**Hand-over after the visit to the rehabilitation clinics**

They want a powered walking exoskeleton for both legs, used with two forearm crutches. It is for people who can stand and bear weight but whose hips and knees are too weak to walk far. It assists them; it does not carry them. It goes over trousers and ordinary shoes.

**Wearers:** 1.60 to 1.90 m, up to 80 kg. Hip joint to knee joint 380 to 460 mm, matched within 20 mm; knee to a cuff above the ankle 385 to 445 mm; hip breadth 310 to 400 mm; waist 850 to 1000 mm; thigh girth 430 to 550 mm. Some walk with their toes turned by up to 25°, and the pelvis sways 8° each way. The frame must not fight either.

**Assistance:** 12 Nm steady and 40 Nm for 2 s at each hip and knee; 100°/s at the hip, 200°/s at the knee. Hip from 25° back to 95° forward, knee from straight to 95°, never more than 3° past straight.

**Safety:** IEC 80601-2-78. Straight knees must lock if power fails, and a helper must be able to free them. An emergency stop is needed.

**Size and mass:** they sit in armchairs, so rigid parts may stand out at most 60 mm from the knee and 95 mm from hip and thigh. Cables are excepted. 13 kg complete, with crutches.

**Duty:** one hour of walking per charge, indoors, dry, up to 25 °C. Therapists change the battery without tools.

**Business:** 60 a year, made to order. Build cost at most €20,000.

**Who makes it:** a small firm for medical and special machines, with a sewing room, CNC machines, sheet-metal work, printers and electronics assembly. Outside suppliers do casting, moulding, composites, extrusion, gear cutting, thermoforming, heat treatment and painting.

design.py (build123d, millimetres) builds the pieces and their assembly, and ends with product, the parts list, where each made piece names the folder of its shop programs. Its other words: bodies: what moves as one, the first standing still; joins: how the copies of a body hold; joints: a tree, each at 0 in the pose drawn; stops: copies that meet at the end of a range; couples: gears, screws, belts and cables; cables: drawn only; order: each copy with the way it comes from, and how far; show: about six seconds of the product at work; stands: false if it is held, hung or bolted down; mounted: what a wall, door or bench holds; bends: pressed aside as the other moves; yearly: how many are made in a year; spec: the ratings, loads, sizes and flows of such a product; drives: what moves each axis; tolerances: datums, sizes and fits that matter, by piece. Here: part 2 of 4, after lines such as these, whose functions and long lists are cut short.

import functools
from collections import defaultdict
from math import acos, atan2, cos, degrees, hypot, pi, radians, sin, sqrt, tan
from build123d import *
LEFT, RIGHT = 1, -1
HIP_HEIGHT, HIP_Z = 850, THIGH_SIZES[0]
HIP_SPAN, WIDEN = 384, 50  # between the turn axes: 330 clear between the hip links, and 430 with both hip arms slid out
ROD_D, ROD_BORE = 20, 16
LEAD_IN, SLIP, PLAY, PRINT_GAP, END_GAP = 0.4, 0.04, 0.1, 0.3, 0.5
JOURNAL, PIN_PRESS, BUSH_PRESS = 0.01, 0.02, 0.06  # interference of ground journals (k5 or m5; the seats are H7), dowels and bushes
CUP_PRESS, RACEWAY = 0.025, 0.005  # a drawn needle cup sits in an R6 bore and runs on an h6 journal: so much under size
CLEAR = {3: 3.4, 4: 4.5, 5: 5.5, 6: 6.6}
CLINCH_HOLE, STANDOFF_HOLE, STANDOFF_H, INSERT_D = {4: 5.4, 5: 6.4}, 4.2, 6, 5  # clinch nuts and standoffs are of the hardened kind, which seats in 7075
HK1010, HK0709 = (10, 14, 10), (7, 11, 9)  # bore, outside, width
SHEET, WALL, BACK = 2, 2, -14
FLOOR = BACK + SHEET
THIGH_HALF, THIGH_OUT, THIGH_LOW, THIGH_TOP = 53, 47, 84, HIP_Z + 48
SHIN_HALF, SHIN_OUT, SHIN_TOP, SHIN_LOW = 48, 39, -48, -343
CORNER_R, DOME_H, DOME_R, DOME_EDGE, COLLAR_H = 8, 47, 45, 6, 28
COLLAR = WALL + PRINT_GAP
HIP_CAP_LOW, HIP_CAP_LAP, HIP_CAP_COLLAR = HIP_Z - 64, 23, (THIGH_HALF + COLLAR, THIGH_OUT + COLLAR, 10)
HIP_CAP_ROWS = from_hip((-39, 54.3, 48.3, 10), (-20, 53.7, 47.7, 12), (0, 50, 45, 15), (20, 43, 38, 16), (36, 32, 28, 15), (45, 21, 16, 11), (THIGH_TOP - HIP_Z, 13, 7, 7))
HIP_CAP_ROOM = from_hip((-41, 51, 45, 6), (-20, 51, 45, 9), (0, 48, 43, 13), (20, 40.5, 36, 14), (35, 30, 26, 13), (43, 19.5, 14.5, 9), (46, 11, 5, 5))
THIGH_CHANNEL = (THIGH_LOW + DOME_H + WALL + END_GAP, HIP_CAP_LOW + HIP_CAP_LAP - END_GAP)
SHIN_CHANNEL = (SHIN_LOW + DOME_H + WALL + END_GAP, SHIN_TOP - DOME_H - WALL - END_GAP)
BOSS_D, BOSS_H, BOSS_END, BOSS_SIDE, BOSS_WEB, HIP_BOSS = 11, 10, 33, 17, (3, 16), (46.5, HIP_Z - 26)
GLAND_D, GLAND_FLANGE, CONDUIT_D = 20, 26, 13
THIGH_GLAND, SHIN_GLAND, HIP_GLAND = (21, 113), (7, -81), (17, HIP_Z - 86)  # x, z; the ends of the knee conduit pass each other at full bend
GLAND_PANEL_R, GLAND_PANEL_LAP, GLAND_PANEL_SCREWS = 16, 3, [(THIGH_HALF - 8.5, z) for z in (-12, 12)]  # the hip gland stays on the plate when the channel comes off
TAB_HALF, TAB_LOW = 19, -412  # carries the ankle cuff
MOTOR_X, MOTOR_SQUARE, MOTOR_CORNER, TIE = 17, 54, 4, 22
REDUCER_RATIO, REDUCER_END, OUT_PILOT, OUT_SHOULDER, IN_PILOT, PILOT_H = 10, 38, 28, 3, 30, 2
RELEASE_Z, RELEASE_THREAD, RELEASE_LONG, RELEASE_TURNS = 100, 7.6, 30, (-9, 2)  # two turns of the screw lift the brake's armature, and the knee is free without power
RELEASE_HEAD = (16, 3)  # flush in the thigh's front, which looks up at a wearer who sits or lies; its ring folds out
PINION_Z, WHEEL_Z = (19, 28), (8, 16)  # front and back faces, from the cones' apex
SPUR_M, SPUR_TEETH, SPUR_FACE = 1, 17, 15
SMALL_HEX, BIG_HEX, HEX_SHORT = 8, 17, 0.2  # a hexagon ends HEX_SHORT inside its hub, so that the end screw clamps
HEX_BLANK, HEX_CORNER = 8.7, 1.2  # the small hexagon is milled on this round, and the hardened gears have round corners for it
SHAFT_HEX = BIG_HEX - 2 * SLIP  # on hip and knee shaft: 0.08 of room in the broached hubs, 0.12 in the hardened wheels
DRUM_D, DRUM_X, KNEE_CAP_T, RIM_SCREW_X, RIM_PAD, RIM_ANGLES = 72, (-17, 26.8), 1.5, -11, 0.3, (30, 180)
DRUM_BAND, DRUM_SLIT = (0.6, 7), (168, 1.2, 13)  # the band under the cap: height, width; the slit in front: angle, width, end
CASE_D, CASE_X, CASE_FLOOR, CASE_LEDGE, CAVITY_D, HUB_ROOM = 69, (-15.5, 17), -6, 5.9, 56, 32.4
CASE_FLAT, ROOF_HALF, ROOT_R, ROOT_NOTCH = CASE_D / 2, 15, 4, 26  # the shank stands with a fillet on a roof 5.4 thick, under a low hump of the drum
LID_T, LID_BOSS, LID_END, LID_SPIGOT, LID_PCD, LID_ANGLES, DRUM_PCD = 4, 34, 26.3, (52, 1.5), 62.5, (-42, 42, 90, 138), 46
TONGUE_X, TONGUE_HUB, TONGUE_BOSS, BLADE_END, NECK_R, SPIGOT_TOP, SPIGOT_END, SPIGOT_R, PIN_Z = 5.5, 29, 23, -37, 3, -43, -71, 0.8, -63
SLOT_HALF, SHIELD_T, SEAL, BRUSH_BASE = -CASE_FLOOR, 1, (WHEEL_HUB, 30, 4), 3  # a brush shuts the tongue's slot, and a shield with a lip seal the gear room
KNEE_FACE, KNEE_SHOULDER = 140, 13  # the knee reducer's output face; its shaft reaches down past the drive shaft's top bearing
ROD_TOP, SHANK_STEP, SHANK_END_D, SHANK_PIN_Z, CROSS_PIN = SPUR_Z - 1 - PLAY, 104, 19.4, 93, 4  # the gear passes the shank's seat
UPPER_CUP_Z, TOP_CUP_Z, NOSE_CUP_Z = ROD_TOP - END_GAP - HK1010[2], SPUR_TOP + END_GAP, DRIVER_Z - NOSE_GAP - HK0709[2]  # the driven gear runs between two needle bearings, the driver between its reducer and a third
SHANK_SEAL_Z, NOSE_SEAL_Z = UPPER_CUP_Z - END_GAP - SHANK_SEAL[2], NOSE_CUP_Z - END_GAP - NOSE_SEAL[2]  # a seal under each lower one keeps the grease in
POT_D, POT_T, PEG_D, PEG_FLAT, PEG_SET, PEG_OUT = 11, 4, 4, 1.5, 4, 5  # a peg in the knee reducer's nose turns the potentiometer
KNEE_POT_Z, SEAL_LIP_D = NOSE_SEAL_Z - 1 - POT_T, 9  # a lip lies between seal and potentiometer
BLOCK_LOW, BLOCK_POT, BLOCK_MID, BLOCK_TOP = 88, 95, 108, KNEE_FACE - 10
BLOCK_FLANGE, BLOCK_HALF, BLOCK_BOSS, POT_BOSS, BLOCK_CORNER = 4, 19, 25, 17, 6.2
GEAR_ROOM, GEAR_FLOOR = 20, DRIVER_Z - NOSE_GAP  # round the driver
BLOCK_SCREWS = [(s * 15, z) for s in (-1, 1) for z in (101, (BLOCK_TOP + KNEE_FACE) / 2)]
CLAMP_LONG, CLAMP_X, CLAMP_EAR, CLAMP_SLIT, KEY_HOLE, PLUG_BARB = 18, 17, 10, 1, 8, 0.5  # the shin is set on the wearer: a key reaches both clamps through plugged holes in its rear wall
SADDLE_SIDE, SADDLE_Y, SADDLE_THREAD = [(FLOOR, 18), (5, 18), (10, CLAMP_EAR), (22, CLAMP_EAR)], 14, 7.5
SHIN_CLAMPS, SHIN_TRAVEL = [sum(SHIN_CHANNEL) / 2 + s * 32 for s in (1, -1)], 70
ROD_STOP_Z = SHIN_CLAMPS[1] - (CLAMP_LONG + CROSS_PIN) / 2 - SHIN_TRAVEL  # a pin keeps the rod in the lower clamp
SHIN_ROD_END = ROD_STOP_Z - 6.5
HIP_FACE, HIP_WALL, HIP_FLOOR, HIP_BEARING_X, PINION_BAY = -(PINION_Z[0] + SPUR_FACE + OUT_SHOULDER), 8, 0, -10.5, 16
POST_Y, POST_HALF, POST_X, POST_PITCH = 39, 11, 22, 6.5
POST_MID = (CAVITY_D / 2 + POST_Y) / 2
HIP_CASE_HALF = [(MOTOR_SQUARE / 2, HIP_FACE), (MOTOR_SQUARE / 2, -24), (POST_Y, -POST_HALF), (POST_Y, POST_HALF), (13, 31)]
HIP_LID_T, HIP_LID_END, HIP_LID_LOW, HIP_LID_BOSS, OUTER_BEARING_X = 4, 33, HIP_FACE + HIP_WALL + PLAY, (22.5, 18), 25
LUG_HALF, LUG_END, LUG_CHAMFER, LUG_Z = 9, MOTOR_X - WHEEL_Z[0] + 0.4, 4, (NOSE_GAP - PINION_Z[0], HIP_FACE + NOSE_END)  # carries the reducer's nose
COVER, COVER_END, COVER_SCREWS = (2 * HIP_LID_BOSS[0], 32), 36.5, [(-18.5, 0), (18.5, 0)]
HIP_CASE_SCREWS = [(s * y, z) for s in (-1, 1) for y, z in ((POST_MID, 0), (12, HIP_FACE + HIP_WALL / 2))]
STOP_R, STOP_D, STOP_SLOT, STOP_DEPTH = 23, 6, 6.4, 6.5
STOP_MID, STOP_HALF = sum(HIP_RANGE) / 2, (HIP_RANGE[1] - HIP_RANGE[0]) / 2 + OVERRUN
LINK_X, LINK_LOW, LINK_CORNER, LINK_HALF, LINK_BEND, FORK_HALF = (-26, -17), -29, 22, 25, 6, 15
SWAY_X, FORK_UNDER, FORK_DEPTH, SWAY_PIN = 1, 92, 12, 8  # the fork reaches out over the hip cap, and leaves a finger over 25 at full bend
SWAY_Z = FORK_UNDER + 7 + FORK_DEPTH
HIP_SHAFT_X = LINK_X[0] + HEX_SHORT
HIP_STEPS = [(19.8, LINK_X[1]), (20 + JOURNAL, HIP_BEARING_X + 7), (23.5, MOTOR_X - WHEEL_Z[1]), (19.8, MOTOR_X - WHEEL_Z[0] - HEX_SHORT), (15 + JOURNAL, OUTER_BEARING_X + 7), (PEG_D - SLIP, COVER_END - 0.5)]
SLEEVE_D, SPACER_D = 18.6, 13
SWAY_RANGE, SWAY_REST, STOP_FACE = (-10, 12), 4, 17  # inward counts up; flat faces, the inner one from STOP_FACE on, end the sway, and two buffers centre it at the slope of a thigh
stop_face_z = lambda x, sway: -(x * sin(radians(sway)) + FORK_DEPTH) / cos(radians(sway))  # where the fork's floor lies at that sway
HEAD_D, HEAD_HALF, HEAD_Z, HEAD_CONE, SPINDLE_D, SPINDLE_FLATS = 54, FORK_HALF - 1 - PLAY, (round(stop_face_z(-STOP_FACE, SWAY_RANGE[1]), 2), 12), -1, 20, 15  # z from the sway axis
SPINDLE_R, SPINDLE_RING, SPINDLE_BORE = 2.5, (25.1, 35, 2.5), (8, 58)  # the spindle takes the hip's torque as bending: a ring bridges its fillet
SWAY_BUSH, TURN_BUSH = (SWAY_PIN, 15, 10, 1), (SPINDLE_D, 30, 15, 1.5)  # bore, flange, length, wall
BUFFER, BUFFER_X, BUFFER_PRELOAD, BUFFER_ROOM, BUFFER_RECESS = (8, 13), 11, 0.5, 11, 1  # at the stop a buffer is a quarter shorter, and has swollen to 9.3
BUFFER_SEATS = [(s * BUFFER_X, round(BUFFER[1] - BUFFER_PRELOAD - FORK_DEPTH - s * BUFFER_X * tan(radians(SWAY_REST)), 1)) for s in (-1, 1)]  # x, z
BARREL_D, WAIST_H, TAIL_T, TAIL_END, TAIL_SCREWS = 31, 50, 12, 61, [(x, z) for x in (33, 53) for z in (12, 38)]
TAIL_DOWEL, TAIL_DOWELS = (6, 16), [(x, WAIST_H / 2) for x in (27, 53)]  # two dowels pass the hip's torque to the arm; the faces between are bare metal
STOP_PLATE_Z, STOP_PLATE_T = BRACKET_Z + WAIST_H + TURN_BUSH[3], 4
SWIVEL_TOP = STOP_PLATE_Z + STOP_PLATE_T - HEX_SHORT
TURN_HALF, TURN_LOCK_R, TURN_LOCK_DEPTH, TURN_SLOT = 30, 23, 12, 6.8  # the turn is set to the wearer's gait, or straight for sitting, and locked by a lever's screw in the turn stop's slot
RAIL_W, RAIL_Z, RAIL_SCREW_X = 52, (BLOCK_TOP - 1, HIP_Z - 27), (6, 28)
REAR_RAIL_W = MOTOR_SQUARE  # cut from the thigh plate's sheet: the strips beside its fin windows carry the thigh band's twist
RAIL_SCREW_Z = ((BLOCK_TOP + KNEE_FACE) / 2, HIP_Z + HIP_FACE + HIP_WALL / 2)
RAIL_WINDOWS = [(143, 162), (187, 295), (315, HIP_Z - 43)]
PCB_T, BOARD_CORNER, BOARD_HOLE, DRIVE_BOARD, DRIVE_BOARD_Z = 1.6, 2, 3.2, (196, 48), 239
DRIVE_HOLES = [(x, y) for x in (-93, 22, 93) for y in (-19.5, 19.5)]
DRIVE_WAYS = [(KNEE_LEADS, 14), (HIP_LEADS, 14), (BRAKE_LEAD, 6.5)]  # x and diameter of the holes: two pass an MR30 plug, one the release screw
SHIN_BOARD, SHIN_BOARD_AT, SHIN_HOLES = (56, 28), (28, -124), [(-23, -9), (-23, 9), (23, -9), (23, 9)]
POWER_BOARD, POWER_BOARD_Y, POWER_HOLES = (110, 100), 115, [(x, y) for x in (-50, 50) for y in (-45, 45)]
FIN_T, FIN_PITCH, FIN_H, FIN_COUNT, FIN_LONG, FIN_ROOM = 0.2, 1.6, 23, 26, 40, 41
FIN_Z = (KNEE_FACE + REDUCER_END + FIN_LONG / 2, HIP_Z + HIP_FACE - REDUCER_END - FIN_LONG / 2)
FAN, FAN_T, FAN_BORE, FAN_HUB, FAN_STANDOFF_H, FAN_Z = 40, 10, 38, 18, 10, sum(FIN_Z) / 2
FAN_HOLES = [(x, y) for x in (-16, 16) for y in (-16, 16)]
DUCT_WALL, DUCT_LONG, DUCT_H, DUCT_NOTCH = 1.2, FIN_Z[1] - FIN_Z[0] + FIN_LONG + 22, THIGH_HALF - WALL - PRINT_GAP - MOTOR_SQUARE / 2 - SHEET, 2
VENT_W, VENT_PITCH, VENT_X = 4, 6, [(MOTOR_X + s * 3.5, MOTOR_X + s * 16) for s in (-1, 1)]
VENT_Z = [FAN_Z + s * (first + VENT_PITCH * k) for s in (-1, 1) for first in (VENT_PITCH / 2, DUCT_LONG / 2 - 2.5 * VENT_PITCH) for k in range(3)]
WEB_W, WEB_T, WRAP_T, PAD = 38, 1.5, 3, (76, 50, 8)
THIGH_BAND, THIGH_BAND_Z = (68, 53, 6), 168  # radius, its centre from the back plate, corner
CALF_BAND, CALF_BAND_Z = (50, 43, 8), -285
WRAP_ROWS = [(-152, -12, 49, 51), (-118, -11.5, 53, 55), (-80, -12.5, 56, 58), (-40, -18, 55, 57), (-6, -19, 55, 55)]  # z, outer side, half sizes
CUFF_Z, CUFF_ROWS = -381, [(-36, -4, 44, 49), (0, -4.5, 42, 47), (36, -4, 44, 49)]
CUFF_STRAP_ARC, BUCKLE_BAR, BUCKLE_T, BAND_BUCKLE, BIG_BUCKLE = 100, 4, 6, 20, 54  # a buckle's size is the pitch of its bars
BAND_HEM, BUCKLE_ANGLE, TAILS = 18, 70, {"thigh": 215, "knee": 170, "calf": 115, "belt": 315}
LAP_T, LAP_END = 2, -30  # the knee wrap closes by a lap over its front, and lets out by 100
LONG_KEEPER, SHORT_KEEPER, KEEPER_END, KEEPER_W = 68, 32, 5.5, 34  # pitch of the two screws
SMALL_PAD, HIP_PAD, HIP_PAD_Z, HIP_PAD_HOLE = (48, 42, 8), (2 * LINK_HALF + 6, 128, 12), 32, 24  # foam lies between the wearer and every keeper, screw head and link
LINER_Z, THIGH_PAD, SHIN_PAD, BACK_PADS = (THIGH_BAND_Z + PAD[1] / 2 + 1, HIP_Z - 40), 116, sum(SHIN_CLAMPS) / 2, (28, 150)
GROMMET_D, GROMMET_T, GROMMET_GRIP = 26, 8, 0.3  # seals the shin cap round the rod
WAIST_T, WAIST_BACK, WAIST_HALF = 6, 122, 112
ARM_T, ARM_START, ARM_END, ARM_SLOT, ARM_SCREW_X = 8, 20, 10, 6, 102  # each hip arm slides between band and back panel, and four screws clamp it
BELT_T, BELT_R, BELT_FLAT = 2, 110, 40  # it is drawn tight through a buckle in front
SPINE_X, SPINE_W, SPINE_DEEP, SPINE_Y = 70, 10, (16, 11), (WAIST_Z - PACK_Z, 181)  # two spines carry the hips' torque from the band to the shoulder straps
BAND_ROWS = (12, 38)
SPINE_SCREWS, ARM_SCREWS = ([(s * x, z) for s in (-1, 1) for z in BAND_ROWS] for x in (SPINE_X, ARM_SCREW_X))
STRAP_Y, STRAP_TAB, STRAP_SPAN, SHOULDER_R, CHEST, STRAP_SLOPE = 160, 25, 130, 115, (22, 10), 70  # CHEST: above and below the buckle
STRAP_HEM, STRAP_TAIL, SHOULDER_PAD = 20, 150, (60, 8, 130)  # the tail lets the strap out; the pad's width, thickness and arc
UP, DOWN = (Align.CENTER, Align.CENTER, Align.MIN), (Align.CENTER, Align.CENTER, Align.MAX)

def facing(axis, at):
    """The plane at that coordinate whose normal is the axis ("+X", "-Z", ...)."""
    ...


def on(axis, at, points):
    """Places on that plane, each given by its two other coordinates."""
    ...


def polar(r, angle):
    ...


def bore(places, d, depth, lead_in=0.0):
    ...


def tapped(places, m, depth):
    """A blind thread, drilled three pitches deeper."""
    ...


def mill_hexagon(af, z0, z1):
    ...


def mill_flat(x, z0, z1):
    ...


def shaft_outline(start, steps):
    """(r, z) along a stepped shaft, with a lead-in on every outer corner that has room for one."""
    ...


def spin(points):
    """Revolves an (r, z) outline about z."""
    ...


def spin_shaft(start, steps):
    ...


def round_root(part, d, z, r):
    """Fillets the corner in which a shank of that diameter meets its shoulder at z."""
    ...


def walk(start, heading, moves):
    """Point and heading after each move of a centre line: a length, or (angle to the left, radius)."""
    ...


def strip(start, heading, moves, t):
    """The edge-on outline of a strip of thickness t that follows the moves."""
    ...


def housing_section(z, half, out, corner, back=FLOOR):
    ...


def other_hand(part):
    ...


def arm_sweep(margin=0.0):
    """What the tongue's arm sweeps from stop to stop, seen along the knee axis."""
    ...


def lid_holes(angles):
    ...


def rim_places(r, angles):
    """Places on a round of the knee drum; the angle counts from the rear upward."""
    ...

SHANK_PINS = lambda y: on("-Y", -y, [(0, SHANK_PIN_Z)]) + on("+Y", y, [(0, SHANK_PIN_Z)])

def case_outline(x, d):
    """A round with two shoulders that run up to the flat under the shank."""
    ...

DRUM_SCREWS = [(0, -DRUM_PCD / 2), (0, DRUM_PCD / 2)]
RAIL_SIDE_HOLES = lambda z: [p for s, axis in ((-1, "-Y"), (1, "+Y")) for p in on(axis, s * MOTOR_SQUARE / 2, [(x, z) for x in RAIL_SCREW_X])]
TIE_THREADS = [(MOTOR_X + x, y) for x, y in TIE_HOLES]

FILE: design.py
def make_knee_block():
    """The driven gear's room is bored blind from below, so that the reducer's gasket has a land all round its pilot."""
    with BuildPart() as block:
        for z0, z1, boss in ((BLOCK_LOW, BLOCK_POT, 0), (BLOCK_POT, BLOCK_MID, POT_BOSS), (BLOCK_MID, BLOCK_TOP, BLOCK_BOSS)):
            with BuildSketch(Plane.XY.offset(z0)) as outline:
                Circle(BLOCK_BOSS / 2)
                if boss:
                    flank = degrees(acos((BLOCK_BOSS - boss) / 2 / MOTOR_X))
                    side = [(MOTOR_X + polar(boss / 2, flank)[0], polar(boss / 2, flank)[1]), polar(BLOCK_BOSS / 2, flank)]
                    Polygon(*side, *((x, -y) for x, y in side[::-1]), align=None)
                    with Locations((MOTOR_X, 0)):
                        Circle(boss / 2)
                with Locations((FLOOR, 0)):
                    Rectangle(BLOCK_FLANGE - FLOOR, 2 * BLOCK_HALF, align=(Align.MIN, Align.CENTER))
                    Rectangle(BLOCK_BOSS, 2 * BLOCK_HALF, align=(Align.MAX, Align.CENTER), mode=Mode.SUBTRACT)
                fillet([v for v in outline.vertices() if abs(v.X - BLOCK_FLANGE) < PLAY and abs(v.Y) < BLOCK_BOSS / 2 + PLAY], BLOCK_CORNER)
            extrude(amount=z1 - z0)
        with Locations((FLOOR, 0, BLOCK_TOP)):
            Box(MOTOR_X + MOTOR_SQUARE / 2 - FLOOR, MOTOR_SQUARE, KNEE_FACE - BLOCK_TOP, align=(Align.MIN, Align.CENTER, Align.MIN))
        driver, under = on("+Z", KNEE_FACE, [(MOTOR_X, 0)]), on("-Z", BLOCK_LOW, [(0, 0)])
        bore(driver, OUT_PILOT, PILOT_H + 2 * PLAY, LEAD_IN)
        bore(driver, GEAR_ROOM, KNEE_FACE - GEAR_FLOOR)
        bore(driver, HK0709[1] - CUP_PRESS, KNEE_FACE - NOSE_SEAL_Z)
        bore(driver, SEAL_LIP_D, KNEE_FACE)
        bore(on("-Z", BLOCK_LOW, [(MOTOR_X, 0)]), POT_D + PLAY, KNEE_POT_Z + POT_T - BLOCK_LOW)
        bore(under, ROD_D, SHANK_STEP - BLOCK_LOW, LEAD_IN)  # the shank stops on this bore's shoulder
        bore(under, SHANK_END_D, TOP_CUP_Z - BLOCK_LOW)
        bore(under, HK0709[1] - CUP_PRESS, TOP_CUP_Z + HK0709[2] + PLAY - BLOCK_LOW)
        bore(SHANK_PINS(BLOCK_HALF), CROSS_PIN - PIN_PRESS, BLOCK_HALF)
        bore(on("+Z", KNEE_FACE, TIE_THREADS), 4, KNEE_FACE - BLOCK_TOP)  # M4
        tapped(on("-X", FLOOR, BLOCK_SCREWS) + RAIL_SIDE_HOLES(RAIL_SCREW_Z[0]), 4, 7.5)
    return block.part


def make_saddle():
    """A slit clamp for the shin rod."""
    with BuildPart() as saddle:
        with BuildSketch(Plane.XY.offset(-CLAMP_LONG / 2)) as outline:
            Polygon(*((x, -y) for x, y in SADDLE_SIDE), *SADDLE_SIDE[::-1], align=None)
            fillet(outline.vertices().filter_by_position(Axis.X, 0, CLAMP_X), 4.2)
        extrude(amount=CLAMP_LONG)
        bore(on("+Z", CLAMP_LONG / 2, [(0, 0)]), ROD_D + SLIP, CLAMP_LONG, LEAD_IN)
        bore(on("-Z", -CLAMP_LONG / 2, [(0, 0)]), ROD_D + SLIP, 1, LEAD_IN)
        Box(2 * CLAMP_X, CLAMP_SLIT, CLAMP_LONG, align=(Align.MIN, Align.CENTER, Align.CENTER), mode=Mode.SUBTRACT)
        bore(on("+Y", CLAMP_EAR, [(CLAMP_X, 0)]), CLEAR[5], CLAMP_EAR)
        bore(on("+Y", 0, [(CLAMP_X, 0)]), 5, CLAMP_EAR)  # M5
        tapped(on("-X", FLOOR, [(-SADDLE_Y, 0), (SADDLE_Y, 0)]), 4, SADDLE_THREAD)
    return saddle.part


ROD_MOUTH = 1


def make_shin_rod():
    with BuildPart() as rod:
        with BuildSketch(Plane.XY.offset(SHIN_ROD_END)):
            Circle(ROD_D / 2)
        extrude(amount=SPIGOT_TOP - SHIN_ROD_END)
        bore(on("+Z", SPIGOT_TOP, [(0, 0)]), ROD_BORE, SPIGOT_TOP - SHIN_ROD_END, ROD_MOUTH)
        bore(on("+Y", ROD_D / 2, [(0, ROD_STOP_Z)]), CROSS_PIN - PIN_PRESS, ROD_D)
        bore(on("+X", ROD_D / 2, [(0, PIN_Z)]), 3, 4)
    return rod.part


def make_rod_grommet():
    with BuildPart() as grommet:
        with BuildSketch():
            add(rod_notch(GROMMET_D + GROMMET_GRIP))
            with Locations((FLOOR, 0)):
                Rectangle(GROMMET_D, 2 * GROMMET_D, align=(Align.MAX, Align.CENTER), mode=Mode.SUBTRACT)
            Circle((ROD_D - GROMMET_GRIP) / 2, mode=Mode.SUBTRACT)
        extrude(amount=GROMMET_T)
    return grommet.part


def rod_notch(width):
    """Seen along the rod: its way through a cover, open toward the leg."""
    with BuildSketch() as notch:
        SlotCenterPoint((-ROD_D / 2, 0), (0, 0), width)
    return notch.sketch


SNAP_R, SNAP_T, SNAP_BARB, SNAP_LIP = 34, 1.7, 0.6, 2.1
PRY_NOTCH, PRY_AT = (10, 1.5), -33  # for a fingernail under the knee cap
SNAP_AT, BARB_ARC, ARM_ARC, POST_ARC = 14, 8, 31, 5  # degrees: four arms run round the rim, each with a barb at its free end
DRUM_FLANGE = (CASE_X[1] + LID_T, CASE_X[1] + LID_T + WALL)


def slit_drum():
    angle, width, end = DRUM_SLIT
    with Locations(facing("+X", end)), Locations(Rot(0, 0, angle)), Locations((DRUM_D / 2, 0)):
        Box(2 * WALL, width, end - DRUM_X[0], align=DOWN, mode=Mode.SUBTRACT)


@functools.cache
def make_left_drum():
    inner, seam, rim, step = CASE_D / 2 + PRINT_GAP, PRINT_GAP - SLOT_HALF, DRUM_D / 2 + DRUM_BAND[0], DRUM_X[1] - DRUM_BAND[1]
    with BuildPart() as drum:
        with BuildSketch(Plane.XY):
            Polygon((step, inner), (step, rim), (DRUM_X[1], rim), (DRUM_X[1], SNAP_R), (DRUM_FLANGE[1], SNAP_R), (DRUM_FLANGE[1], LID_BOSS / 2 + 0.5), (DRUM_FLANGE[0], LID_BOSS / 2 + 0.5), (DRUM_FLANGE[0], inner), align=None)
        revolve(axis=Axis.X)
        extrude(case_outline(seam, DRUM_D), step - seam)
        extrude(case_outline(seam, 2 * inner), CASE_X[1] + PRINT_GAP - seam, mode=Mode.SUBTRACT)
        bore(on("+X", DRUM_FLANGE[0], [(0, 0)]), 2 * inner, LID_T)
        slit_drum()
        extrude(facing("+X", -SLOT_HALF) * arm_sweep(END_GAP), 2 * SLOT_HALF, mode=Mode.SUBTRACT)
        extrude(rod_notch(ROOT_NOTCH), DRUM_D, mode=Mode.SUBTRACT)
        bore(on("+X", DRUM_X[1], lid_holes(LID_ANGLES)), 6, DRUM_X[1] - DRUM_FLANGE[0])
        bore(on("+X", DRUM_X[1], DRUM_SCREWS), CLEAR[3], 10)
        with Locations(facing("+X", DRUM_FLANGE[1])), Locations(*(Rot(0, 0, half + s * SNAP_AT) for half in (0, 180) for s in (-1, 1))), Locations((SNAP_R, 0)):
            Box(2 * (SNAP_BARB + PRINT_GAP), SNAP_R * radians(BARB_ARC) + 2 * END_GAP, SNAP_LIP, align=UP, mode=Mode.SUBTRACT)
        with Locations(facing("+X", DRUM_X[1])), Locations(Rot(0, 0, PRY_AT)), Locations((DRUM_D / 2, 0)):
            Box(8, *PRY_NOTCH, align=DOWN, mode=Mode.SUBTRACT)
    return drum.part


def make_right_drum():
    return other_hand(make_left_drum())


@functools.cache
def make_drum_back():
    """The left one; the right one has its screws the other way round."""
    with BuildPart() as back:
        extrude(case_outline(DRUM_X[0], DRUM_D), -SLOT_HALF - DRUM_X[0])
        fillet(back.edges().group_by(Axis.X)[0], 1.2)
        with Locations(*rim_places(DRUM_D / 2 + RIM_PAD, RIM_ANGLES)):
            Cylinder(3.5, 1, align=DOWN)
        extrude(case_outline(CASE_X[0], CASE_D + 2 * PLAY), -CASE_X[0], mode=Mode.SUBTRACT)
        bore(on("+Z", DRUM_D / 2, [(0, 0)]), ROOT_NOTCH, 5)
        slit_drum()
        bore(rim_places(DRUM_D / 2 + RIM_PAD, RIM_ANGLES), CLEAR[3], 4)
    return back.part


def make_right_drum_back():
    return other_hand(make_drum_back())


def make_knee_cap():
    face, low, r, tip, start = DRUM_X[1], DRUM_FLANGE[1] + PRINT_GAP, SNAP_R - PRINT_GAP, SNAP_R + SNAP_BARB, SNAP_AT - BARB_ARC / 2
    arm = lambda top: [(r - SNAP_T, low), (r, low), (r, top), (r - SNAP_T, top)]
    barb = [(r, low), (tip, low + tip - r), (tip, low + tip - r + PLAY), (r, low + 2 * (tip - r) + PLAY)]  # 45 degrees in and out
    with BuildPart() as cap:
        for section, angle, arc in ((arm(face - END_GAP), start, ARM_ARC), (arm(face), start + ARM_ARC - POST_ARC, POST_ARC), (barb, start, BARB_ARC)):
            with BuildSketch(Plane.XZ.rotated((0, 0, angle))):
                Polygon(*section, align=None)
            revolve(axis=Axis.Z, revolution_arc=arc)
        mirror(about=Plane.XZ)
        mirror(about=Plane.YZ)
        with Locations((0, 0, face)):
            Cylinder(DRUM_D / 2, KNEE_CAP_T, align=UP)
        fillet(cap.edges().sort_by(Axis.Z)[-1], 0.8)
    return cap.part


# ================================================================ hip
STOP_PATH = CenterArc((0, 0), STOP_R, -90 - STOP_HALF, 2 * STOP_HALF)
POST_SCREWS = [(y, z) for y in (-POST_MID, POST_MID) for z in (-POST_PITCH, POST_PITCH)]
POST_DOWELS = [(-POST_MID, 0), (POST_MID, 0)]


def hip_outline(x):
    with BuildSketch(facing("+X", x)) as outline:
        Polygon(*HIP_CASE_HALF, *((-y, z) for y, z in HIP_CASE_HALF[::-1]), align=None)
        fillet(outline.vertices().filter_by_position(Axis.Y, HIP_FACE + 1, -POST_HALF - 1), 9)
        fillet(outline.vertices().group_by(Axis.Y)[-1], 20)
    return outline.sketch


def make_hip_case():
    with BuildPart() as case:
        extrude(hip_outline(FLOOR), POST_X - FLOOR)
        with BuildSketch(facing("+X", POST_X)):
            with Locations((0, HIP_FACE + HIP_WALL / 2)):
                Rectangle(MOTOR_SQUARE, HIP_WALL)
        extrude(amount=MOTOR_X + MOTOR_SQUARE / 2 - POST_X)
        bore(on("+X", POST_X, [(0, 0)]), CAVITY_D, POST_X - HIP_FLOOR)
        floor = on("+X", HIP_FLOOR, [(0, 0)])
        bore(floor, 32, HIP_FLOOR - HIP_BEARING_X, LEAD_IN)  # 6804 seat
        bore(floor, 28, 20)
        bore(on("-Z", HIP_FACE, [(MOTOR_X, 0)]), OUT_PILOT, PINION_BAY, LEAD_IN)
        with BuildSketch(facing("+X", FLOOR)):
            SlotArc(STOP_PATH, STOP_SLOT)
        extrude(amount=STOP_DEPTH, mode=Mode.SUBTRACT)
        tapped(on("-Z", HIP_FACE, TIE_THREADS), 4, 10.5)
        tapped(on("+X", POST_X, POST_SCREWS), 4, 9.5)
        bore(on("+X", POST_X, POST_DOWELS), 3 - PIN_PRESS, 7.5)
        tapped(on("-X", FLOOR, HIP_CASE_SCREWS) + RAIL_SIDE_HOLES(HIP_FACE + HIP_WALL / 2), 4, 7.5)
    return case.part


def pinion_hood(x):
    """The room in the hip lid over the pinion, open toward the reducer."""
    with BuildSketch(facing("+X", x)) as hood:
        with Locations((0, LUG_Z[0])):
            RectangleRounded(OUT_PILOT + 1, PINION_BAY, 3.1, align=(Align.CENTER, Align.MAX))
    return hood.sketch


def make_hip_lid():
    half, top = HIP_LID_BOSS
    with BuildPart() as lid:
        extrude(hip_outline(POST_X), HIP_LID_T)
        with BuildSketch(facing("+X", POST_X)) as boss:
            with Locations((0, top)):
                Rectangle(2 * half, top - HIP_FACE, align=(Align.CENTER, Align.MAX))
            fillet(boss.vertices().group_by(Axis.Y)[-1], 14)
        extrude(amount=HIP_LID_END - POST_X)
        split(bisect_by=Plane.XY.offset(HIP_LID_LOW))
        with BuildSketch(Plane.XY.offset(LUG_Z[0])) as lug:
            with Locations((LUG_END, 0)):
                Rectangle(POST_X - LUG_END, 2 * LUG_HALF, align=(Align.MIN, Align.CENTER))
            chamfer(lug.vertices().group_by(Axis.X)[0], LUG_CHAMFER)
        extrude(amount=LUG_Z[1] - LUG_Z[0])
        extrude(pinion_hood(POST_X), MOTOR_X + OUT_PILOT / 2 - POST_X, mode=Mode.SUBTRACT)
        bore(on("-Z", LUG_Z[0], [(MOTOR_X, 0)]), HK0709[1] - CUP_PRESS, HK0709[2] + 1.5)
        outside = on("+X", HIP_LID_END, [(0, 0)])
        bore(outside, 28, HIP_LID_END - OUTER_BEARING_X + 2 * PLAY, LEAD_IN)  # 6902 seat
        bore(outside, SLEEVE_D + 1.4, HIP_LID_END - POST_X)
        bore(on("-X", POST_X, POST_SCREWS), CLEAR[4], HIP_LID_T)
        bore(on("-X", POST_X, POST_DOWELS), 3 + SLIP / 2, HIP_LID_T)
        tapped(on("+X", HIP_LID_END, COVER_SCREWS), 3, 6)
    return lid.part


COVER_SPIGOT = OUTER_BEARING_X + 7 + PLAY


def make_sensor_cover():
    """It keeps the outer hip bearing in, and holds the potentiometer."""
    with BuildPart() as cover:
        with BuildSketch(facing("+X", HIP_LID_END)):
            RectangleRounded(*COVER, 14)
            pierce(COVER_SCREWS, CLEAR[3])
            Circle((POT_D + PLAY) / 2, mode=Mode.SUBTRACT)
        extrude(amount=COVER_END - HIP_LID_END)
        with BuildSketch(facing("+X", COVER_SPIGOT)):
            Circle((28 - SLIP) / 2)
            Circle(12, mode=Mode.SUBTRACT)
        extrude(amount=HIP_LID_END - COVER_SPIGOT)
    return cover.part


def make_hip_shaft():
    with BuildPart() as shaft:
        spin_shaft(HIP_SHAFT_X, HIP_STEPS)
        mill_hexagon(SHAFT_HEX, HIP_SHAFT_X, HIP_STEPS[0][1])
        mill_hexagon(SHAFT_HEX, HIP_STEPS[2][1], HIP_STEPS[3][1])
        mill_flat(PEG_FLAT, HIP_STEPS[-2][1], COVER_END)
        tapped(on("-Z", HIP_SHAFT_X, [(0, 0)]), 6, 13)
    return shaft.part


SLEEVE = (15 + PLAY, SLEEVE_D, OUTER_BEARING_X - MOTOR_X + WHEEL_Z[0])  # bore, outside, length
SPACER = (HEX_BLANK + 2 * PLAY, SPACER_D, SPUR_FACE - PINION_Z[1] + PINION_Z[0])


def make_wheel_sleeve():
    return make_ring(*SLEEVE)


def make_pinion_spacer():
    return make_ring(*SPACER)


STOP_PINS = {side: polar(STOP_R, -90 - side * STOP_MID) for side in (LEFT, RIGHT)}
EAR_TOP, EAR_HALF, FORK_FLOOR, FORK_END = SWAY_Z + 10, 7, SWAY_Z - FORK_DEPTH, SWAY_X + HEAD_D / 2


def make_hip_link():
    with BuildPart() as link:
        with BuildSketch(Plane.XZ) as side:
            Polygon((LINK_X[0], LINK_LOW), (LINK_X[1], LINK_LOW), (LINK_X[1], FORK_UNDER), (FORK_END, FORK_UNDER), (FORK_END, FORK_FLOOR),
                    (SWAY_X + EAR_HALF, EAR_TOP), (SWAY_X - EAR_HALF, EAR_TOP), (LINK_X[0], FORK_FLOOR), align=None)
            fillet([v for v in side.vertices() if (v.X, v.Y) == (LINK_X[1], FORK_UNDER)], LINK_BEND + 0.1)
            fillet(side.vertices().group_by(Axis.Y)[-1], 8)
        extrude(amount=LINK_HALF, both=True)
        fillet(link.edges().filter_by(Axis.X).group_by(Axis.Z)[0], LINK_CORNER)
        with Locations((SWAY_X, 0, FORK_FLOOR)):
            Box(2 * HEAD_D, 2 * FORK_HALF, EAR_TOP, align=UP, mode=Mode.SUBTRACT)
        with BuildSketch(facing("+X", LINK_X[0])):
            RegularPolygon(BIG_HEX / 2, 6, major_radius=False)
        extrude(amount=LINK_X[1] - LINK_X[0], mode=Mode.SUBTRACT)
        bore(on("+Y", LINK_HALF, [(SWAY_X, SWAY_Z)]), SWAY_PIN + 2, 2 * LINK_HALF)
        bore(on("+X", LINK_X[1], STOP_PINS.values()), STOP_D - PIN_PRESS, 20)
    return link.part


SWIVEL_OUTLINE = [(HEAD_D / 2, HEAD_Z[0]), (HEAD_D / 2, HEAD_CONE), (BARREL_D / 2, HEAD_Z[1]), ((SPINDLE_D - SLIP) / 2, HEAD_Z[1]), *shaft_outline(HEAD_Z[1], [(SPINDLE_D - SLIP, SWIVEL_TOP)])[2:]]


def make_hip_swivel():
    with BuildPart() as swivel:
        spin([(0, HEAD_Z[0]), *SWIVEL_OUTLINE, (0, SWIVEL_TOP)])
        round_root(swivel, SPINDLE_D - SLIP, HEAD_Z[1], SPINDLE_R)
        with BuildSketch(Plane.XZ):
            outer, inner = ([(x, stop_face_z(x, end)) for x in along] for end, along in zip(SWAY_RANGE, ((1, HEAD_D), (-HEAD_D, -1))))
            Polygon(*outer, (HEAD_D, SWIVEL_TOP), (-HEAD_D, SWIVEL_TOP), *inner, align=None)
        extrude(amount=HEAD_HALF, both=True, mode=Mode.INTERSECT)
        with BuildSketch(Plane.XY.offset(STOP_PLATE_Z)):
            Rectangle(HEAD_D, HEAD_D)
            Rectangle(HEAD_D, SPINDLE_FLATS, mode=Mode.SUBTRACT)
        extrude(amount=STOP_PLATE_T, mode=Mode.SUBTRACT)
        bore(on("+Y", HEAD_D / 2, [(0, 0)]), SWAY_PIN - PIN_PRESS, HEAD_D)
        for x, z in BUFFER_SEATS:
            bore(on("-Z", HEAD_Z[0], [(x, 0)]), BUFFER_ROOM, z - BUFFER_RECESS - HEAD_Z[0])
            bore(on("-Z", HEAD_Z[0], [(x, 0)]), BUFFER[0] + 2 * PLAY, z - HEAD_Z[0])
        bore(on("-Z", HEAD_Z[0], [(0, 0)]), *SPINDLE_BORE)
        tapped(on("+Z", SWIVEL_TOP, [(0, 0)]), 6, 13)
    return swivel.part


def make_hip_bracket():
    with BuildPart() as bracket:
        with BuildSketch() as outline:
            Circle(BARREL_D / 2)
            Rectangle(TAIL_END, TAIL_T, align=(Align.MIN, Align.CENTER))
            fillet(outline.vertices().filter_by_position(Axis.X, 1, BARREL_D / 2), 8.5)
        extrude(amount=WAIST_H)
        bore(on("+Z", WAIST_H, [(0, 0)]) + on("-Z", 0, [(0, 0)]), SPINDLE_D + 2 * TURN_BUSH[3], WAIST_H, LEAD_IN)
        tapped(on("+Z", WAIST_H, [(TURN_LOCK_R, 0)]), 6, TURN_LOCK_DEPTH)
        bore(on("+Y", TAIL_T / 2, TAIL_SCREWS), 5, TAIL_T)  # M5
        bore(on("+Y", TAIL_T / 2, TAIL_DOWELS), TAIL_DOWEL[0] - PIN_PRESS, TAIL_T)
    return bracket.part


TURN_SWEEP = 2 * TURN_HALF - degrees((TURN_SLOT - STOP_D) / TURN_LOCK_R)
TURN_PATH = CenterArc((0, 0), TURN_LOCK_R, 90 - TURN_SWEEP / 2, TURN_SWEEP)


def make_turn_stop():
    hub, rim, end = SPINDLE_D / 2 + 4, TURN_SLOT / 2 + 4, 90 - TURN_SWEEP / 2
    flank = end - degrees(acos((hub - rim) / TURN_LOCK_R))
    side = [polar(hub, flank), tuple(Vector(*polar(TURN_LOCK_R, end)) + polar(rim, flank))[:2]]
    with BuildPart() as stop:
        with BuildSketch():
            Circle(hub)
            SlotArc(TURN_PATH, 2 * rim)
            Polygon(*side, *((-x, y) for x, y in side[::-1]), align=None)
            SlotArc(TURN_PATH, TURN_SLOT, mode=Mode.SUBTRACT)
        extrude(amount=STOP_PLATE_T)
        with BuildSketch():
            Circle(SPINDLE_D / 2 + PLAY)
            Rectangle(HEAD_D, SPINDLE_FLATS + 2 * PLAY, mode=Mode.INTERSECT)
        extrude(amount=STOP_PLATE_T, mode=Mode.SUBTRACT)
    return stop.part


# ================================================================ plates and covers
def pierce(points, d):
    with Locations(*points):
        Circle(d / 2, mode=Mode.SUBTRACT)


pair = lambda y, z: [(-y, z), (y, z)]
THIGH_CAP_SCREWS = pair(THIGH_HALF - BOSS_SIDE, THIGH_LOW + BOSS_END) + pair(*HIP_BOSS)
SHIN_CAP_SCREWS = pair(SHIN_HALF - BOSS_SIDE, SHIN_TOP - BOSS_END) + pair(SHIN_HALF - BOSS_SIDE, SHIN_LOW + BOSS_END)
THIGH_FRAME_SCREWS = BLOCK_SCREWS + [(y, z + HIP_Z) for y, z in HIP_CASE_SCREWS]
gland_panel_screws = lambda side: [(-side * y, HIP_GLAND[1] + z) for y, z in GLAND_PANEL_SCREWS]
SADDLE_SCREWS = [p for z in SHIN_CLAMPS for p in pair(SADDLE_Y, z)]
SHIN_STANDOFFS = [(SHIN_BOARD_AT[0] + y, SHIN_BOARD_AT[1] + x) for x, y in SHIN_HOLES]


def make_thigh_plate():
    collar = THIGH_HALF + COLLAR
    side = [(0, THIGH_LOW), (THIGH_HALF, THIGH_LOW), (THIGH_HALF, THIGH_LOW + DOME_H), (collar, THIGH_LOW + DOME_H), (collar, THIGH_LOW + DOME_H + COLLAR_H),
            (THIGH_HALF, THIGH_LOW + DOME_H + COLLAR_H), (THIGH_HALF, HIP_CAP_LOW), (collar, HIP_CAP_LOW), (collar, HIP_CAP_ROWS[0][0]), HIP_CAP_ROWS[0][1::-1]]
    with BuildPart() as plate:
        with BuildSketch():
            with BuildLine():
                Polyline(*side)
                Spline(*((half, z) for z, half, *_ in HIP_CAP_ROWS))
                Line((HIP_CAP_ROWS[-1][1], THIGH_TOP), (0, THIGH_TOP))
                mirror(about=Plane.YZ)
            make_face()
            pierce(THIGH_CAP_SCREWS + THIGH_FRAME_SCREWS + gland_panel_screws(LEFT), CLEAR[4])
            pierce(pair(LONG_KEEPER / 2, THIGH_BAND_Z), CLINCH_HOLE[4])
            pierce([(0, HIP_Z)], 22)
            SlotArc(STOP_PATH.moved(Pos(0, HIP_Z)), STOP_SLOT + 1, mode=Mode.SUBTRACT)
        extrude(amount=SHEET)
    return plate.part


def make_shin_plate():
    collar = SHIN_HALF + COLLAR
    steps = (SHIN_LOW + DOME_H + COLLAR_H / 2, SHIN_TOP - DOME_H - COLLAR_H / 2)
    with BuildPart() as plate:
        with BuildSketch():
            with Locations((0, SHIN_TOP)):
                Rectangle(2 * SHIN_HALF, SHIN_TOP - SHIN_LOW, align=(Align.CENTER, Align.MAX))
            with Locations(*((0, z) for z in steps)):
                Rectangle(2 * collar, COLLAR_H)
            SlotCenterPoint((0, SHIN_LOW), (0, TAB_LOW + TAB_HALF), 2 * TAB_HALF)
            pierce(SHIN_CAP_SCREWS + SADDLE_SCREWS, CLEAR[4])
            pierce(pair(SHORT_KEEPER / 2, CALF_BAND_Z), CLINCH_HOLE[4])
            pierce(SHIN_STANDOFFS, STANDOFF_HOLE)
        extrude(amount=SHEET)
    return plate.part


RAIL_SCREWS = [(x, z) for x in RAIL_SCREW_X for z in RAIL_SCREW_Z]
RAIL_STANDOFFS = [(MOTOR_X + y, DRIVE_BOARD_Z + x) for x, y in DRIVE_HOLES]


def rail(width, windows, standoffs):
    """Each window is its middle, width, length and corner."""
    with BuildPart() as bar:
        with BuildSketch():
            with Locations((MOTOR_X, sum(RAIL_Z) / 2)):
                RectangleRounded(width, RAIL_Z[1] - RAIL_Z[0], 3)
            for z, *size in windows:
                with Locations((MOTOR_X, z)):
                    RectangleRounded(*size, mode=Mode.SUBTRACT)
            pierce(RAIL_SCREWS, CLEAR[4])
            pierce(standoffs, STANDOFF_HOLE)
        extrude(amount=SHEET)
    return bar.part


def make_rail():
    return rail(RAIL_W, [((z0 + z1) / 2, 24, z1 - z0, 6) for z0, z1 in RAIL_WINDOWS], RAIL_STANDOFFS)

def make_rear_rail():
    return rail(REAR_RAIL_W, [(z, FIN_ROOM, FIN_ROOM, 1) for z in FIN_Z], [(MOTOR_X + x, FAN_Z + z) for x, z in FAN_HOLES])


FIN_START = (-(FIN_COUNT - 1) * FIN_PITCH / 2, -FIN_LONG / 2)


def make_motor_fins():
    with BuildPart() as fins:
        with BuildSketch(Plane.XZ):
            with GridLocations(FIN_PITCH, 0, FIN_COUNT, 1):
                Rectangle(FIN_T, FIN_H, align=(Align.CENTER, Align.MIN))
            for z, crests in ((FIN_T / 2, FIN_COUNT // 2), (FIN_H - FIN_T / 2, FIN_COUNT // 2 - 1)):
                with Locations((0, z)), GridLocations(2 * FIN_PITCH, 0, crests, 1):
                    Rectangle(FIN_PITCH + FIN_T, FIN_T)
        extrude(amount=FIN_LONG / 2, both=True)
    return fins.part


FAN_SEAT = FAN_STANDOFF_H - SHEET  # from the rear rail's face


def make_air_duct():
    """A wall round fins and fan, with a deck that lies on the fan and parts its inlet from the fins."""
    deck, between = FAN_SEAT + FAN_T, FIN_Z[1] - FIN_Z[0] - FIN_ROOM
    with BuildPart() as duct:
        with BuildSketch():
            RectangleRounded(FIN_ROOM + 2 * DUCT_WALL, DUCT_LONG + 2 * DUCT_WALL, DUCT_WALL)
            Rectangle(FIN_ROOM, DUCT_LONG, mode=Mode.SUBTRACT)
        extrude(amount=DUCT_H)
        with Locations((0, 0, DUCT_H)):
            Box(FIN_ROOM, between, DUCT_H - deck, align=DOWN)
            Box(FIN_ROOM, between - 2 * DUCT_WALL, DUCT_H - deck - DUCT_WALL, align=DOWN, mode=Mode.SUBTRACT)
        bore(on("-Z", deck, [(0, 0)]), FAN_BORE, DUCT_WALL)
        bore(on("-Z", deck, FAN_HOLES), CLEAR[3], DUCT_WALL)
        Box(FIN_ROOM, DUCT_NOTCH, DUCT_NOTCH, align=(Align.MAX, Align.CENTER, Align.MIN), mode=Mode.SUBTRACT)  # for the fan's lead
    return duct.part


def dome(half, out, inset):
    """The quarter-round end of a housing, from z = inset up to the collar."""
    with BuildPart() as end:
        with Locations((FLOOR - inset, 0, inset)):
            Box(out - FLOOR, 2 * (half - inset), DOME_H + WALL, align=(Align.MIN, Align.CENTER, Align.MIN))
        fillet(end.edges().filter_by(Axis.Y).group_by(Axis.X)[-1].sort_by(Axis.Z)[0], DOME_R - inset)
        sides = end.faces().filter_by(Axis.Y).edges()
        fillet([e for e in sides if e.center().X > FLOOR and e.center().Z < DOME_H + WALL], DOME_EDGE - inset)
        split(bisect_by=Plane.XY.offset(DOME_H + inset), keep=Keep.BOTTOM)
    return end.part


def bosses(points):
    with Locations(*on("+X", FLOOR, points)):
        Cylinder(BOSS_D / 2, BOSS_H, align=UP)
    bore(on("-X", FLOOR, points), INSERT_D, BOSS_H - 2)


def end_cap(half, out, notch=0, gland=None):
    """Its closed end lies at z = 0 and its collar looks up; the rod passes a notch of that width, and the gland, at (x, z), is in the rear wall."""
    with BuildPart() as cap:
        add(dome(half, out, 0))
        extrude(housing_section(DOME_H, half + COLLAR, out + COLLAR, CORNER_R + COLLAR), COLLAR_H)
        extrude(housing_section(DOME_H + WALL, half + PRINT_GAP, out + PRINT_GAP, CORNER_R + PRINT_GAP), COLLAR_H, mode=Mode.SUBTRACT)
        add(dome(half, out, WALL), mode=Mode.SUBTRACT)
        with Locations(*((FLOOR, y, z) for y, z in pair(half - (BOSS_SIDE + WALL) / 2, BOSS_END))):  # ties each boss to the wall, under the gland's nut
            Box(BOSS_WEB[0], BOSS_SIDE, BOSS_WEB[1], align=(Align.MIN, Align.CENTER, Align.CENTER))
        bosses(pair(half - BOSS_SIDE, BOSS_END))
        if notch:
            extrude(rod_notch(notch), 10, mode=Mode.SUBTRACT)
        if gland:
            bore(on("+Y", half, [gland]), GLAND_D + 2 * PRINT_GAP, WALL)
    return cap.part


@functools.cache
def make_left_thigh_cap():
    return end_cap(THIGH_HALF, THIGH_OUT, ROD_D + 3 * PRINT_GAP, (THIGH_GLAND[0], THIGH_GLAND[1] - THIGH_LOW))


def make_right_thigh_cap():
    return other_hand(make_left_thigh_cap())


@functools.cache
def make_right_shin_cap():
    return end_cap(SHIN_HALF, SHIN_OUT, GROMMET_D, (SHIN_GLAND[0], SHIN_TOP - SHIN_GLAND[1]))


def make_left_shin_cap():
    return other_hand(make_right_shin_cap())


def make_ankle_cap():
    return end_cap(SHIN_HALF, SHIN_OUT)


def make_hip_cap():
    with BuildPart() as cap:
        loft([housing_section(*row) for row in HIP_CAP_ROWS])
        extrude(housing_section(HIP_CAP_LOW, *HIP_CAP_COLLAR), HIP_CAP_ROWS[0][0] - HIP_CAP_LOW)
        loft([housing_section(*row, back=BACK) for row in HIP_CAP_ROOM], mode=Mode.SUBTRACT)
        extrude(housing_section(HIP_CAP_LOW, THIGH_HALF + PRINT_GAP, THIGH_OUT + PRINT_GAP, CORNER_R + PRINT_GAP, BACK), HIP_CAP_LAP, mode=Mode.SUBTRACT)
        with Locations(*on("+X", FLOOR, pair(HIP_BOSS[0] + 3, HIP_BOSS[1]))):  # ties each boss to the wall
            Box(BOSS_D, 6, BOSS_H, align=UP)
        bosses(pair(*HIP_BOSS))
    return cap.part


def channel_path(half, out, t):
    leg, bend = out - CORNER_R - FLOOR, (90, CORNER_R - t / 2)
    return (FLOOR, t / 2 - half), 0, [leg, bend, 2 * (half - CORNER_R), bend, leg]


def gland_notch(r, y, z=0):
    """Seen along the hip gland: a tongue from the back plate up round it."""
    with BuildSketch(Plane.XZ.offset(-y)) as notch:
        with Locations((HIP_GLAND[0], z)):
            Circle(r)
            Rectangle(HIP_GLAND[0] - FLOOR, 2 * r, align=(Align.MAX, Align.CENTER))
    return notch.sketch


RELEASE_AT, RELEASE_HOLE = (MOTOR_X, KNEE_FACE + RELEASE_Z), RELEASE_HEAD[0] + 2 * END_GAP


@functools.cache
def make_left_thigh_channel():
    low, high = THIGH_CHANNEL
    with BuildPart() as cover:
        extrude(strip(*channel_path(THIGH_HALF, THIGH_OUT, WALL), WALL), high - low, dir=(0, 0, 1))
        extrude(gland_notch(GLAND_PANEL_R + PRINT_GAP, -THIGH_HALF, HIP_GLAND[1] - low), WALL, both=True, mode=Mode.SUBTRACT)
        bore(on("-Y", -THIGH_HALF, [(RELEASE_AT[0], RELEASE_AT[1] - low)]), RELEASE_HOLE, WALL)
        with BuildSketch(Plane.XZ.offset(-THIGH_HALF)):
            with Locations(*((sum(ends) / 2, z - low) for ends in VENT_X for z in VENT_Z)):
                SlotCenterToCenter(VENT_X[1][1] - VENT_X[1][0], VENT_W)
        extrude(amount=WALL, mode=Mode.SUBTRACT)
    return cover.part


def make_right_thigh_channel():
    return other_hand(make_left_thigh_channel())


def make_gland_panel():
    """It fills the thigh channel's notch, and laps behind its edge."""
    lap = THIGH_HALF - COLLAR
    with BuildPart() as panel:
        extrude(gland_notch(GLAND_PANEL_R + GLAND_PANEL_LAP, lap), WALL)
        extrude(gland_notch(GLAND_PANEL_R, THIGH_HALF), COLLAR)
        with Locations(*((FLOOR, y, z) for y, z in GLAND_PANEL_SCREWS)):  # ties each boss to the wall
            Box(BOSS_H, BOSS_D / 2, BOSS_D, align=(Align.MIN, Align.MIN, Align.CENTER))
        bosses(GLAND_PANEL_SCREWS)
        gland = [(HIP_GLAND[0], 0)]
        bore(on("+Y", THIGH_HALF - WALL, gland), GLAND_D + 9, COLLAR)  # room for the nut
        bore(on("+Y", THIGH_HALF, gland), GLAND_D + 2 * PRINT_GAP, WALL)
    return panel.part


KEY_HOLES = on("+Y", SHIN_HALF, [(CLAMP_X, z - SHIN_CHANNEL[0]) for z in SHIN_CLAMPS])


def make_shin_channel():
    with BuildPart() as cover:
        extrude(strip(*channel_path(SHIN_HALF, SHIN_OUT, WALL), WALL), SHIN_CHANNEL[1] - SHIN_CHANNEL[0], dir=(0, 0, 1))
        bore(KEY_HOLES, KEY_HOLE, WALL)
    return cover.part


def board(size, holes, ways=()):
    with BuildPart() as pcb:
        with BuildSketch():
            RectangleRounded(*size, BOARD_CORNER)
            pierce(holes, BOARD_HOLE)
            for x, d in ways:
                pierce([(x, 0)], d)
        extrude(amount=PCB_T)
    return pcb.part


def make_drive_board():
    return board(DRIVE_BOARD, DRIVE_HOLES, DRIVE_WAYS)


def make_shin_board():
    return board(SHIN_BOARD, SHIN_HOLES)


def make_power_board():
    return board(POWER_BOARD, POWER_HOLES)


# ================================================================ soft goods
def through_buckle(start, heading, loop, r, t, tail, straight=0):
    """The whole strip, for a loop that runs from bar to bar: its tail, the loop and its hem. The tail is drawn taut back onto the loop's arc of radius r,
    which begins after that much straight."""
    fold, lies = (BUCKLE_BAR + t) / 2, r + t + 2 * PLAY
    reach = hypot(straight, r + fold)
    taut, lean = sqrt(reach ** 2 - (lies - fold) ** 2), degrees(acos((lies - fold) / reach) - atan2(straight, r + fold))
    back = lambda s: [(s * (180 + lean), fold), taut, (s * degrees((tail - taut) / lies), lies)]
    end, way = walk(start, heading + 180, back(1))[-1]
    return (end.X, end.Y), way + 180, [*back(-1)[::-1], *loop, back(-1)[0], BAND_HEM]


def buckle_on(radius):
    """At the back of a round band: how far its middle is from the band's, and the angle from there to each bar."""
    out = sqrt((radius + BUCKLE_BAR / 2) ** 2 - (BAND_BUCKLE / 2) ** 2)
    return out, degrees(atan2(BAND_BUCKLE / 2, out))


def band_path(radius, centre, corner, tail):
    """Round the limb, with a flat on the back plate (x = 0) if it has a corner."""
    r, bar, flat = radius - WEB_T / 2, buckle_on(radius)[1], sqrt((radius - corner) ** 2 - (centre - corner) ** 2)
    turn, (x, y) = degrees(atan2(flat, centre - corner)), polar(r, BUCKLE_ANGLE + bar)
    edge = (turn, corner - WEB_T / 2)
    loop = [(360 - BUCKLE_ANGLE - bar - turn, r), edge, 2 * flat, edge, (BUCKLE_ANGLE - bar - turn, r)] if corner else [(360 - 2 * bar, r)]
    return through_buckle((x - centre, y), BUCKLE_ANGLE + bar + 90, loop, r, WEB_T, tail)


KNEE_BAND = (WRAP_ROWS[-1][2], WRAP_ROWS[-1][2], 0)
THIGH_BAND_PATH, KNEE_BAND_PATH, CALF_BAND_PATH = band_path(*THIGH_BAND, TAILS["thigh"]), band_path(*KNEE_BAND, TAILS["knee"]), band_path(*CALF_BAND, TAILS["calf"])


def band(path, pitch=0):
    with BuildPart() as loop:
        extrude(strip(*path, WEB_T), WEB_W, dir=(0, 0, 1))
        if pitch:
            bore(on("+X", 0, pair(pitch / 2, WEB_W / 2)), CLEAR[4], WEB_T)
    return loop.part


def make_thigh_band():
    return band(THIGH_BAND_PATH, LONG_KEEPER)


def make_calf_band():
    return band(CALF_BAND_PATH, SHORT_KEEPER)


def make_knee_band():
    return band(KNEE_BAND_PATH)


def limb(rows, flat, inset):
    """The front half of the limb that a wrap is shaped on, with a flat where it lies on the back plate."""
    with BuildPart() as form:
        for z, side, across, along in rows:
            with BuildSketch(Plane.XY.offset(z)):
                with Locations((side - across, 0)):
                    Ellipse(across - inset, along - inset)
        loft()
        split(bisect_by=facing("+X", flat - inset), keep=Keep.BOTTOM)
        split(bisect_by=Plane.XZ, keep=Keep.TOP)
    return form.part


def wrap_panel(rows, flat):
    with BuildPart() as panel:
        add(limb(rows, flat, 0))
        add(limb(rows, flat, WRAP_T), mode=Mode.SUBTRACT)
    return panel.part


@functools.cache
def make_knee_wrap_panel():
    return wrap_panel(WRAP_ROWS, BACK)


def make_knee_wrap_flap():
    return other_hand(make_knee_wrap_panel())


@functools.cache
def make_left_wrap_lap():
    with BuildPart() as lap:
        add(limb(WRAP_ROWS, BACK, -LAP_T))
        add(limb(WRAP_ROWS, BACK, 0), mode=Mode.SUBTRACT)
        split(bisect_by=facing("+X", LAP_END), keep=Keep.BOTTOM)
    return lap.part


def make_right_wrap_lap():
    return other_hand(make_left_wrap_lap())


def make_ankle_cuff_panel():
    return wrap_panel(CUFF_ROWS, FLOOR + WRAP_T)


def keeper(pitch):
    with BuildPart() as plate:
        with BuildSketch():
            RectangleRounded(pitch + 2 * KEEPER_END, KEEPER_W, 4)
            pierce(pair(pitch / 2, 0), CLEAR[4])
        extrude(amount=SHEET)
    return plate.part


def make_long_keeper():
    return keeper(LONG_KEEPER)


def make_short_keeper():
    return keeper(SHORT_KEEPER)


CUFF_STRAP_R = CUFF_ROWS[1][2] ** 2 / CUFF_ROWS[1][3] + 2  # it follows the front of the cuff
CUFF_STRAP_PATH = (polar(CUFF_STRAP_R, -CUFF_STRAP_ARC / 2), 90 - CUFF_STRAP_ARC / 2, [(CUFF_STRAP_ARC, CUFF_STRAP_R)])


def make_cuff_strap():
    return band(CUFF_STRAP_PATH)


def foam(size, hole=None):
    with BuildPart() as pad:
        with BuildSketch():
            RectangleRounded(*size[:2], 10)
            if hole:
                pierce(*hole)
        extrude(amount=size[2])
    return pad.part


def make_pad():
    return foam(PAD)


def make_small_pad():
    return foam(SMALL_PAD)


def make_thigh_liner():
    return foam((PAD[0], LINER_Z[1] - LINER_Z[0], PAD[2]))


def make_hip_pad():
    return foam(HIP_PAD, ([(0, -HIP_PAD_Z)], HIP_PAD_HOLE))


# ================================================================ waist and backpack
def bracket_place(side):
    return Plane(origin=(side * HIP_SPAN / 2, 0, 0), x_dir=(0, 1, 0), z_dir=(0, 0, 1)).location


ARM_X, ARM_Y = (HIP_SPAN + TAIL_T + ARM_T) / 2, WAIST_BACK + WAIST_T + ARM_T / 2  # the middle of the left arm's two straights
ARM_R = ARM_Y - TAIL_END
ARM_PATH = ((ARM_X, ARM_START), 90, [TAIL_END - ARM_START, (90, ARM_R), ARM_X - ARM_R - ARM_END])
ARM_SLOT_X = (SPINE_X - WIDEN + (ARM_SLOT - 5) / 2, ARM_SCREW_X - (ARM_SLOT - 5) / 2)  # its ends stop on the M5 screws
BRACKET_SCREWS, BRACKET_DOWELS = ({side: [bracket_place(side) * Pos(x, -side * (TAIL_T / 2 + ARM_T), z) * Rot(side * 90, 0, 0) for x, z in holes] for side in (LEFT, RIGHT)} for holes in (TAIL_SCREWS, TAIL_DOWELS))
BELT_SCREWS = pair(LONG_KEEPER / 2, WAIST_H / 2)
BELT_ROUND, BELT_FRONT = (180, BELT_R - BELT_T / 2), BELT_FLAT - BIG_BUCKLE / 2
BELT_PATH = through_buckle((BIG_BUCKLE / 2, WAIST_BACK - 2 * BELT_R + BELT_T / 2), 0, [BELT_FRONT, BELT_ROUND, 2 * BELT_FLAT, BELT_ROUND, BELT_FRONT], BELT_ROUND[1], BELT_T, TAILS["belt"], BELT_FRONT)


def make_waist_band():
    with BuildPart() as bar:
        with BuildSketch():
            RectangleRounded(2 * WAIST_HALF, WAIST_H, 5, align=(Align.CENTER, Align.MIN))
            pierce(SPINE_SCREWS + ARM_SCREWS, CLEAR[5])
            pierce(BELT_SCREWS, 4)  # M4
        extrude(amount=WAIST_T)
    return bar.part


def make_hip_arm():
    with BuildPart() as arm:
        extrude(strip(*ARM_PATH, ARM_T), WAIST_H, dir=(0, 0, 1))
        bore(BRACKET_SCREWS[LEFT], CLEAR[5], ARM_T)
        bore(BRACKET_DOWELS[LEFT], TAIL_DOWEL[0] + SLIP / 2, ARM_T)
        with BuildSketch(Plane.XZ.offset(-ARM_Y)):
            with Locations(*((sum(ARM_SLOT_X) / 2, z) for z in BAND_ROWS)):
                SlotCenterToCenter(ARM_SLOT_X[1] - ARM_SLOT_X[0], ARM_SLOT)
        extrude(amount=ARM_T, both=True, mode=Mode.SUBTRACT)
    return arm.part


def make_belt():
    with BuildPart() as belt:
        extrude(strip(*BELT_PATH, BELT_T), WAIST_H, dir=(0, 0, 1))
        bore(on("+Y", WAIST_BACK, BELT_SCREWS), CLEAR[4], BELT_T)
    return belt.part


def strap_paths():
    """Shoulder strap and lower strap, each folded round a bar of the buckle; x runs up the back panel from the upper fixing, y forward from it."""
    chest_r, foot_r, a, fold = 60, 15, radians(STRAP_SLOPE), (-180, (BUCKLE_BAR + WEB_T) / 2)
    slope = (2 * SHOULDER_R - (chest_r + foot_r) * (1 - cos(a))) / sin(a)
    rise = sum(CHEST) + BIG_BUCKLE + (chest_r + foot_r) * sin(a) + slope * cos(a) + STRAP_TAB - STRAP_SPAN
    tail = (rise - CHEST[0] - BIG_BUCKLE - STRAP_TAIL, WEB_T / 2 + 2 * SHOULDER_R + 2 * fold[1])
    return (((-STRAP_TAB, WEB_T / 2), 0, [STRAP_TAB + rise, (180, SHOULDER_R), CHEST[0], fold, STRAP_HEM]),
            (tail, 0, [STRAP_TAIL, fold, CHEST[1], (STRAP_SLOPE, chest_r), slope, (-STRAP_SLOPE, foot_r), 2 * STRAP_TAB]))


SHOULDER_PATH, LOWER_PATH = strap_paths()
SHOULDER_AT = (SHOULDER_PATH[2][0] - STRAP_TAB, WEB_T / 2 + SHOULDER_R)  # the middle of its arch
BUCKLE_AT = (SHOULDER_AT[0] - CHEST[0] - BIG_BUCKLE / 2, SHOULDER_AT[1] + SHOULDER_R + (BUCKLE_BAR + WEB_T) / 2)
SHOULDER_PAD_R = SHOULDER_R - (WEB_T + SHOULDER_PAD[1]) / 2
SHOULDER_PAD_PATH = (polar(SHOULDER_PAD_R, -SHOULDER_PAD[2] / 2), 90 - SHOULDER_PAD[2] / 2, [(SHOULDER_PAD[2], SHOULDER_PAD_R)])
STRAP_HOLES = [x + s * SHORT_KEEPER / 2 for x in (0, -STRAP_SPAN) for s in (-1, 1)]


def webbing(path, holes):
    with BuildPart() as strap:
        extrude(strip(*path, WEB_T), WEB_W, dir=(0, 0, 1))
        bore(on("-Y", 0, [(x, WEB_W / 2) for x in holes]), CLEAR[4], WEB_T)
    return strap.part


def make_shoulder_strap():
    return webbing(SHOULDER_PATH, STRAP_HOLES[:2])
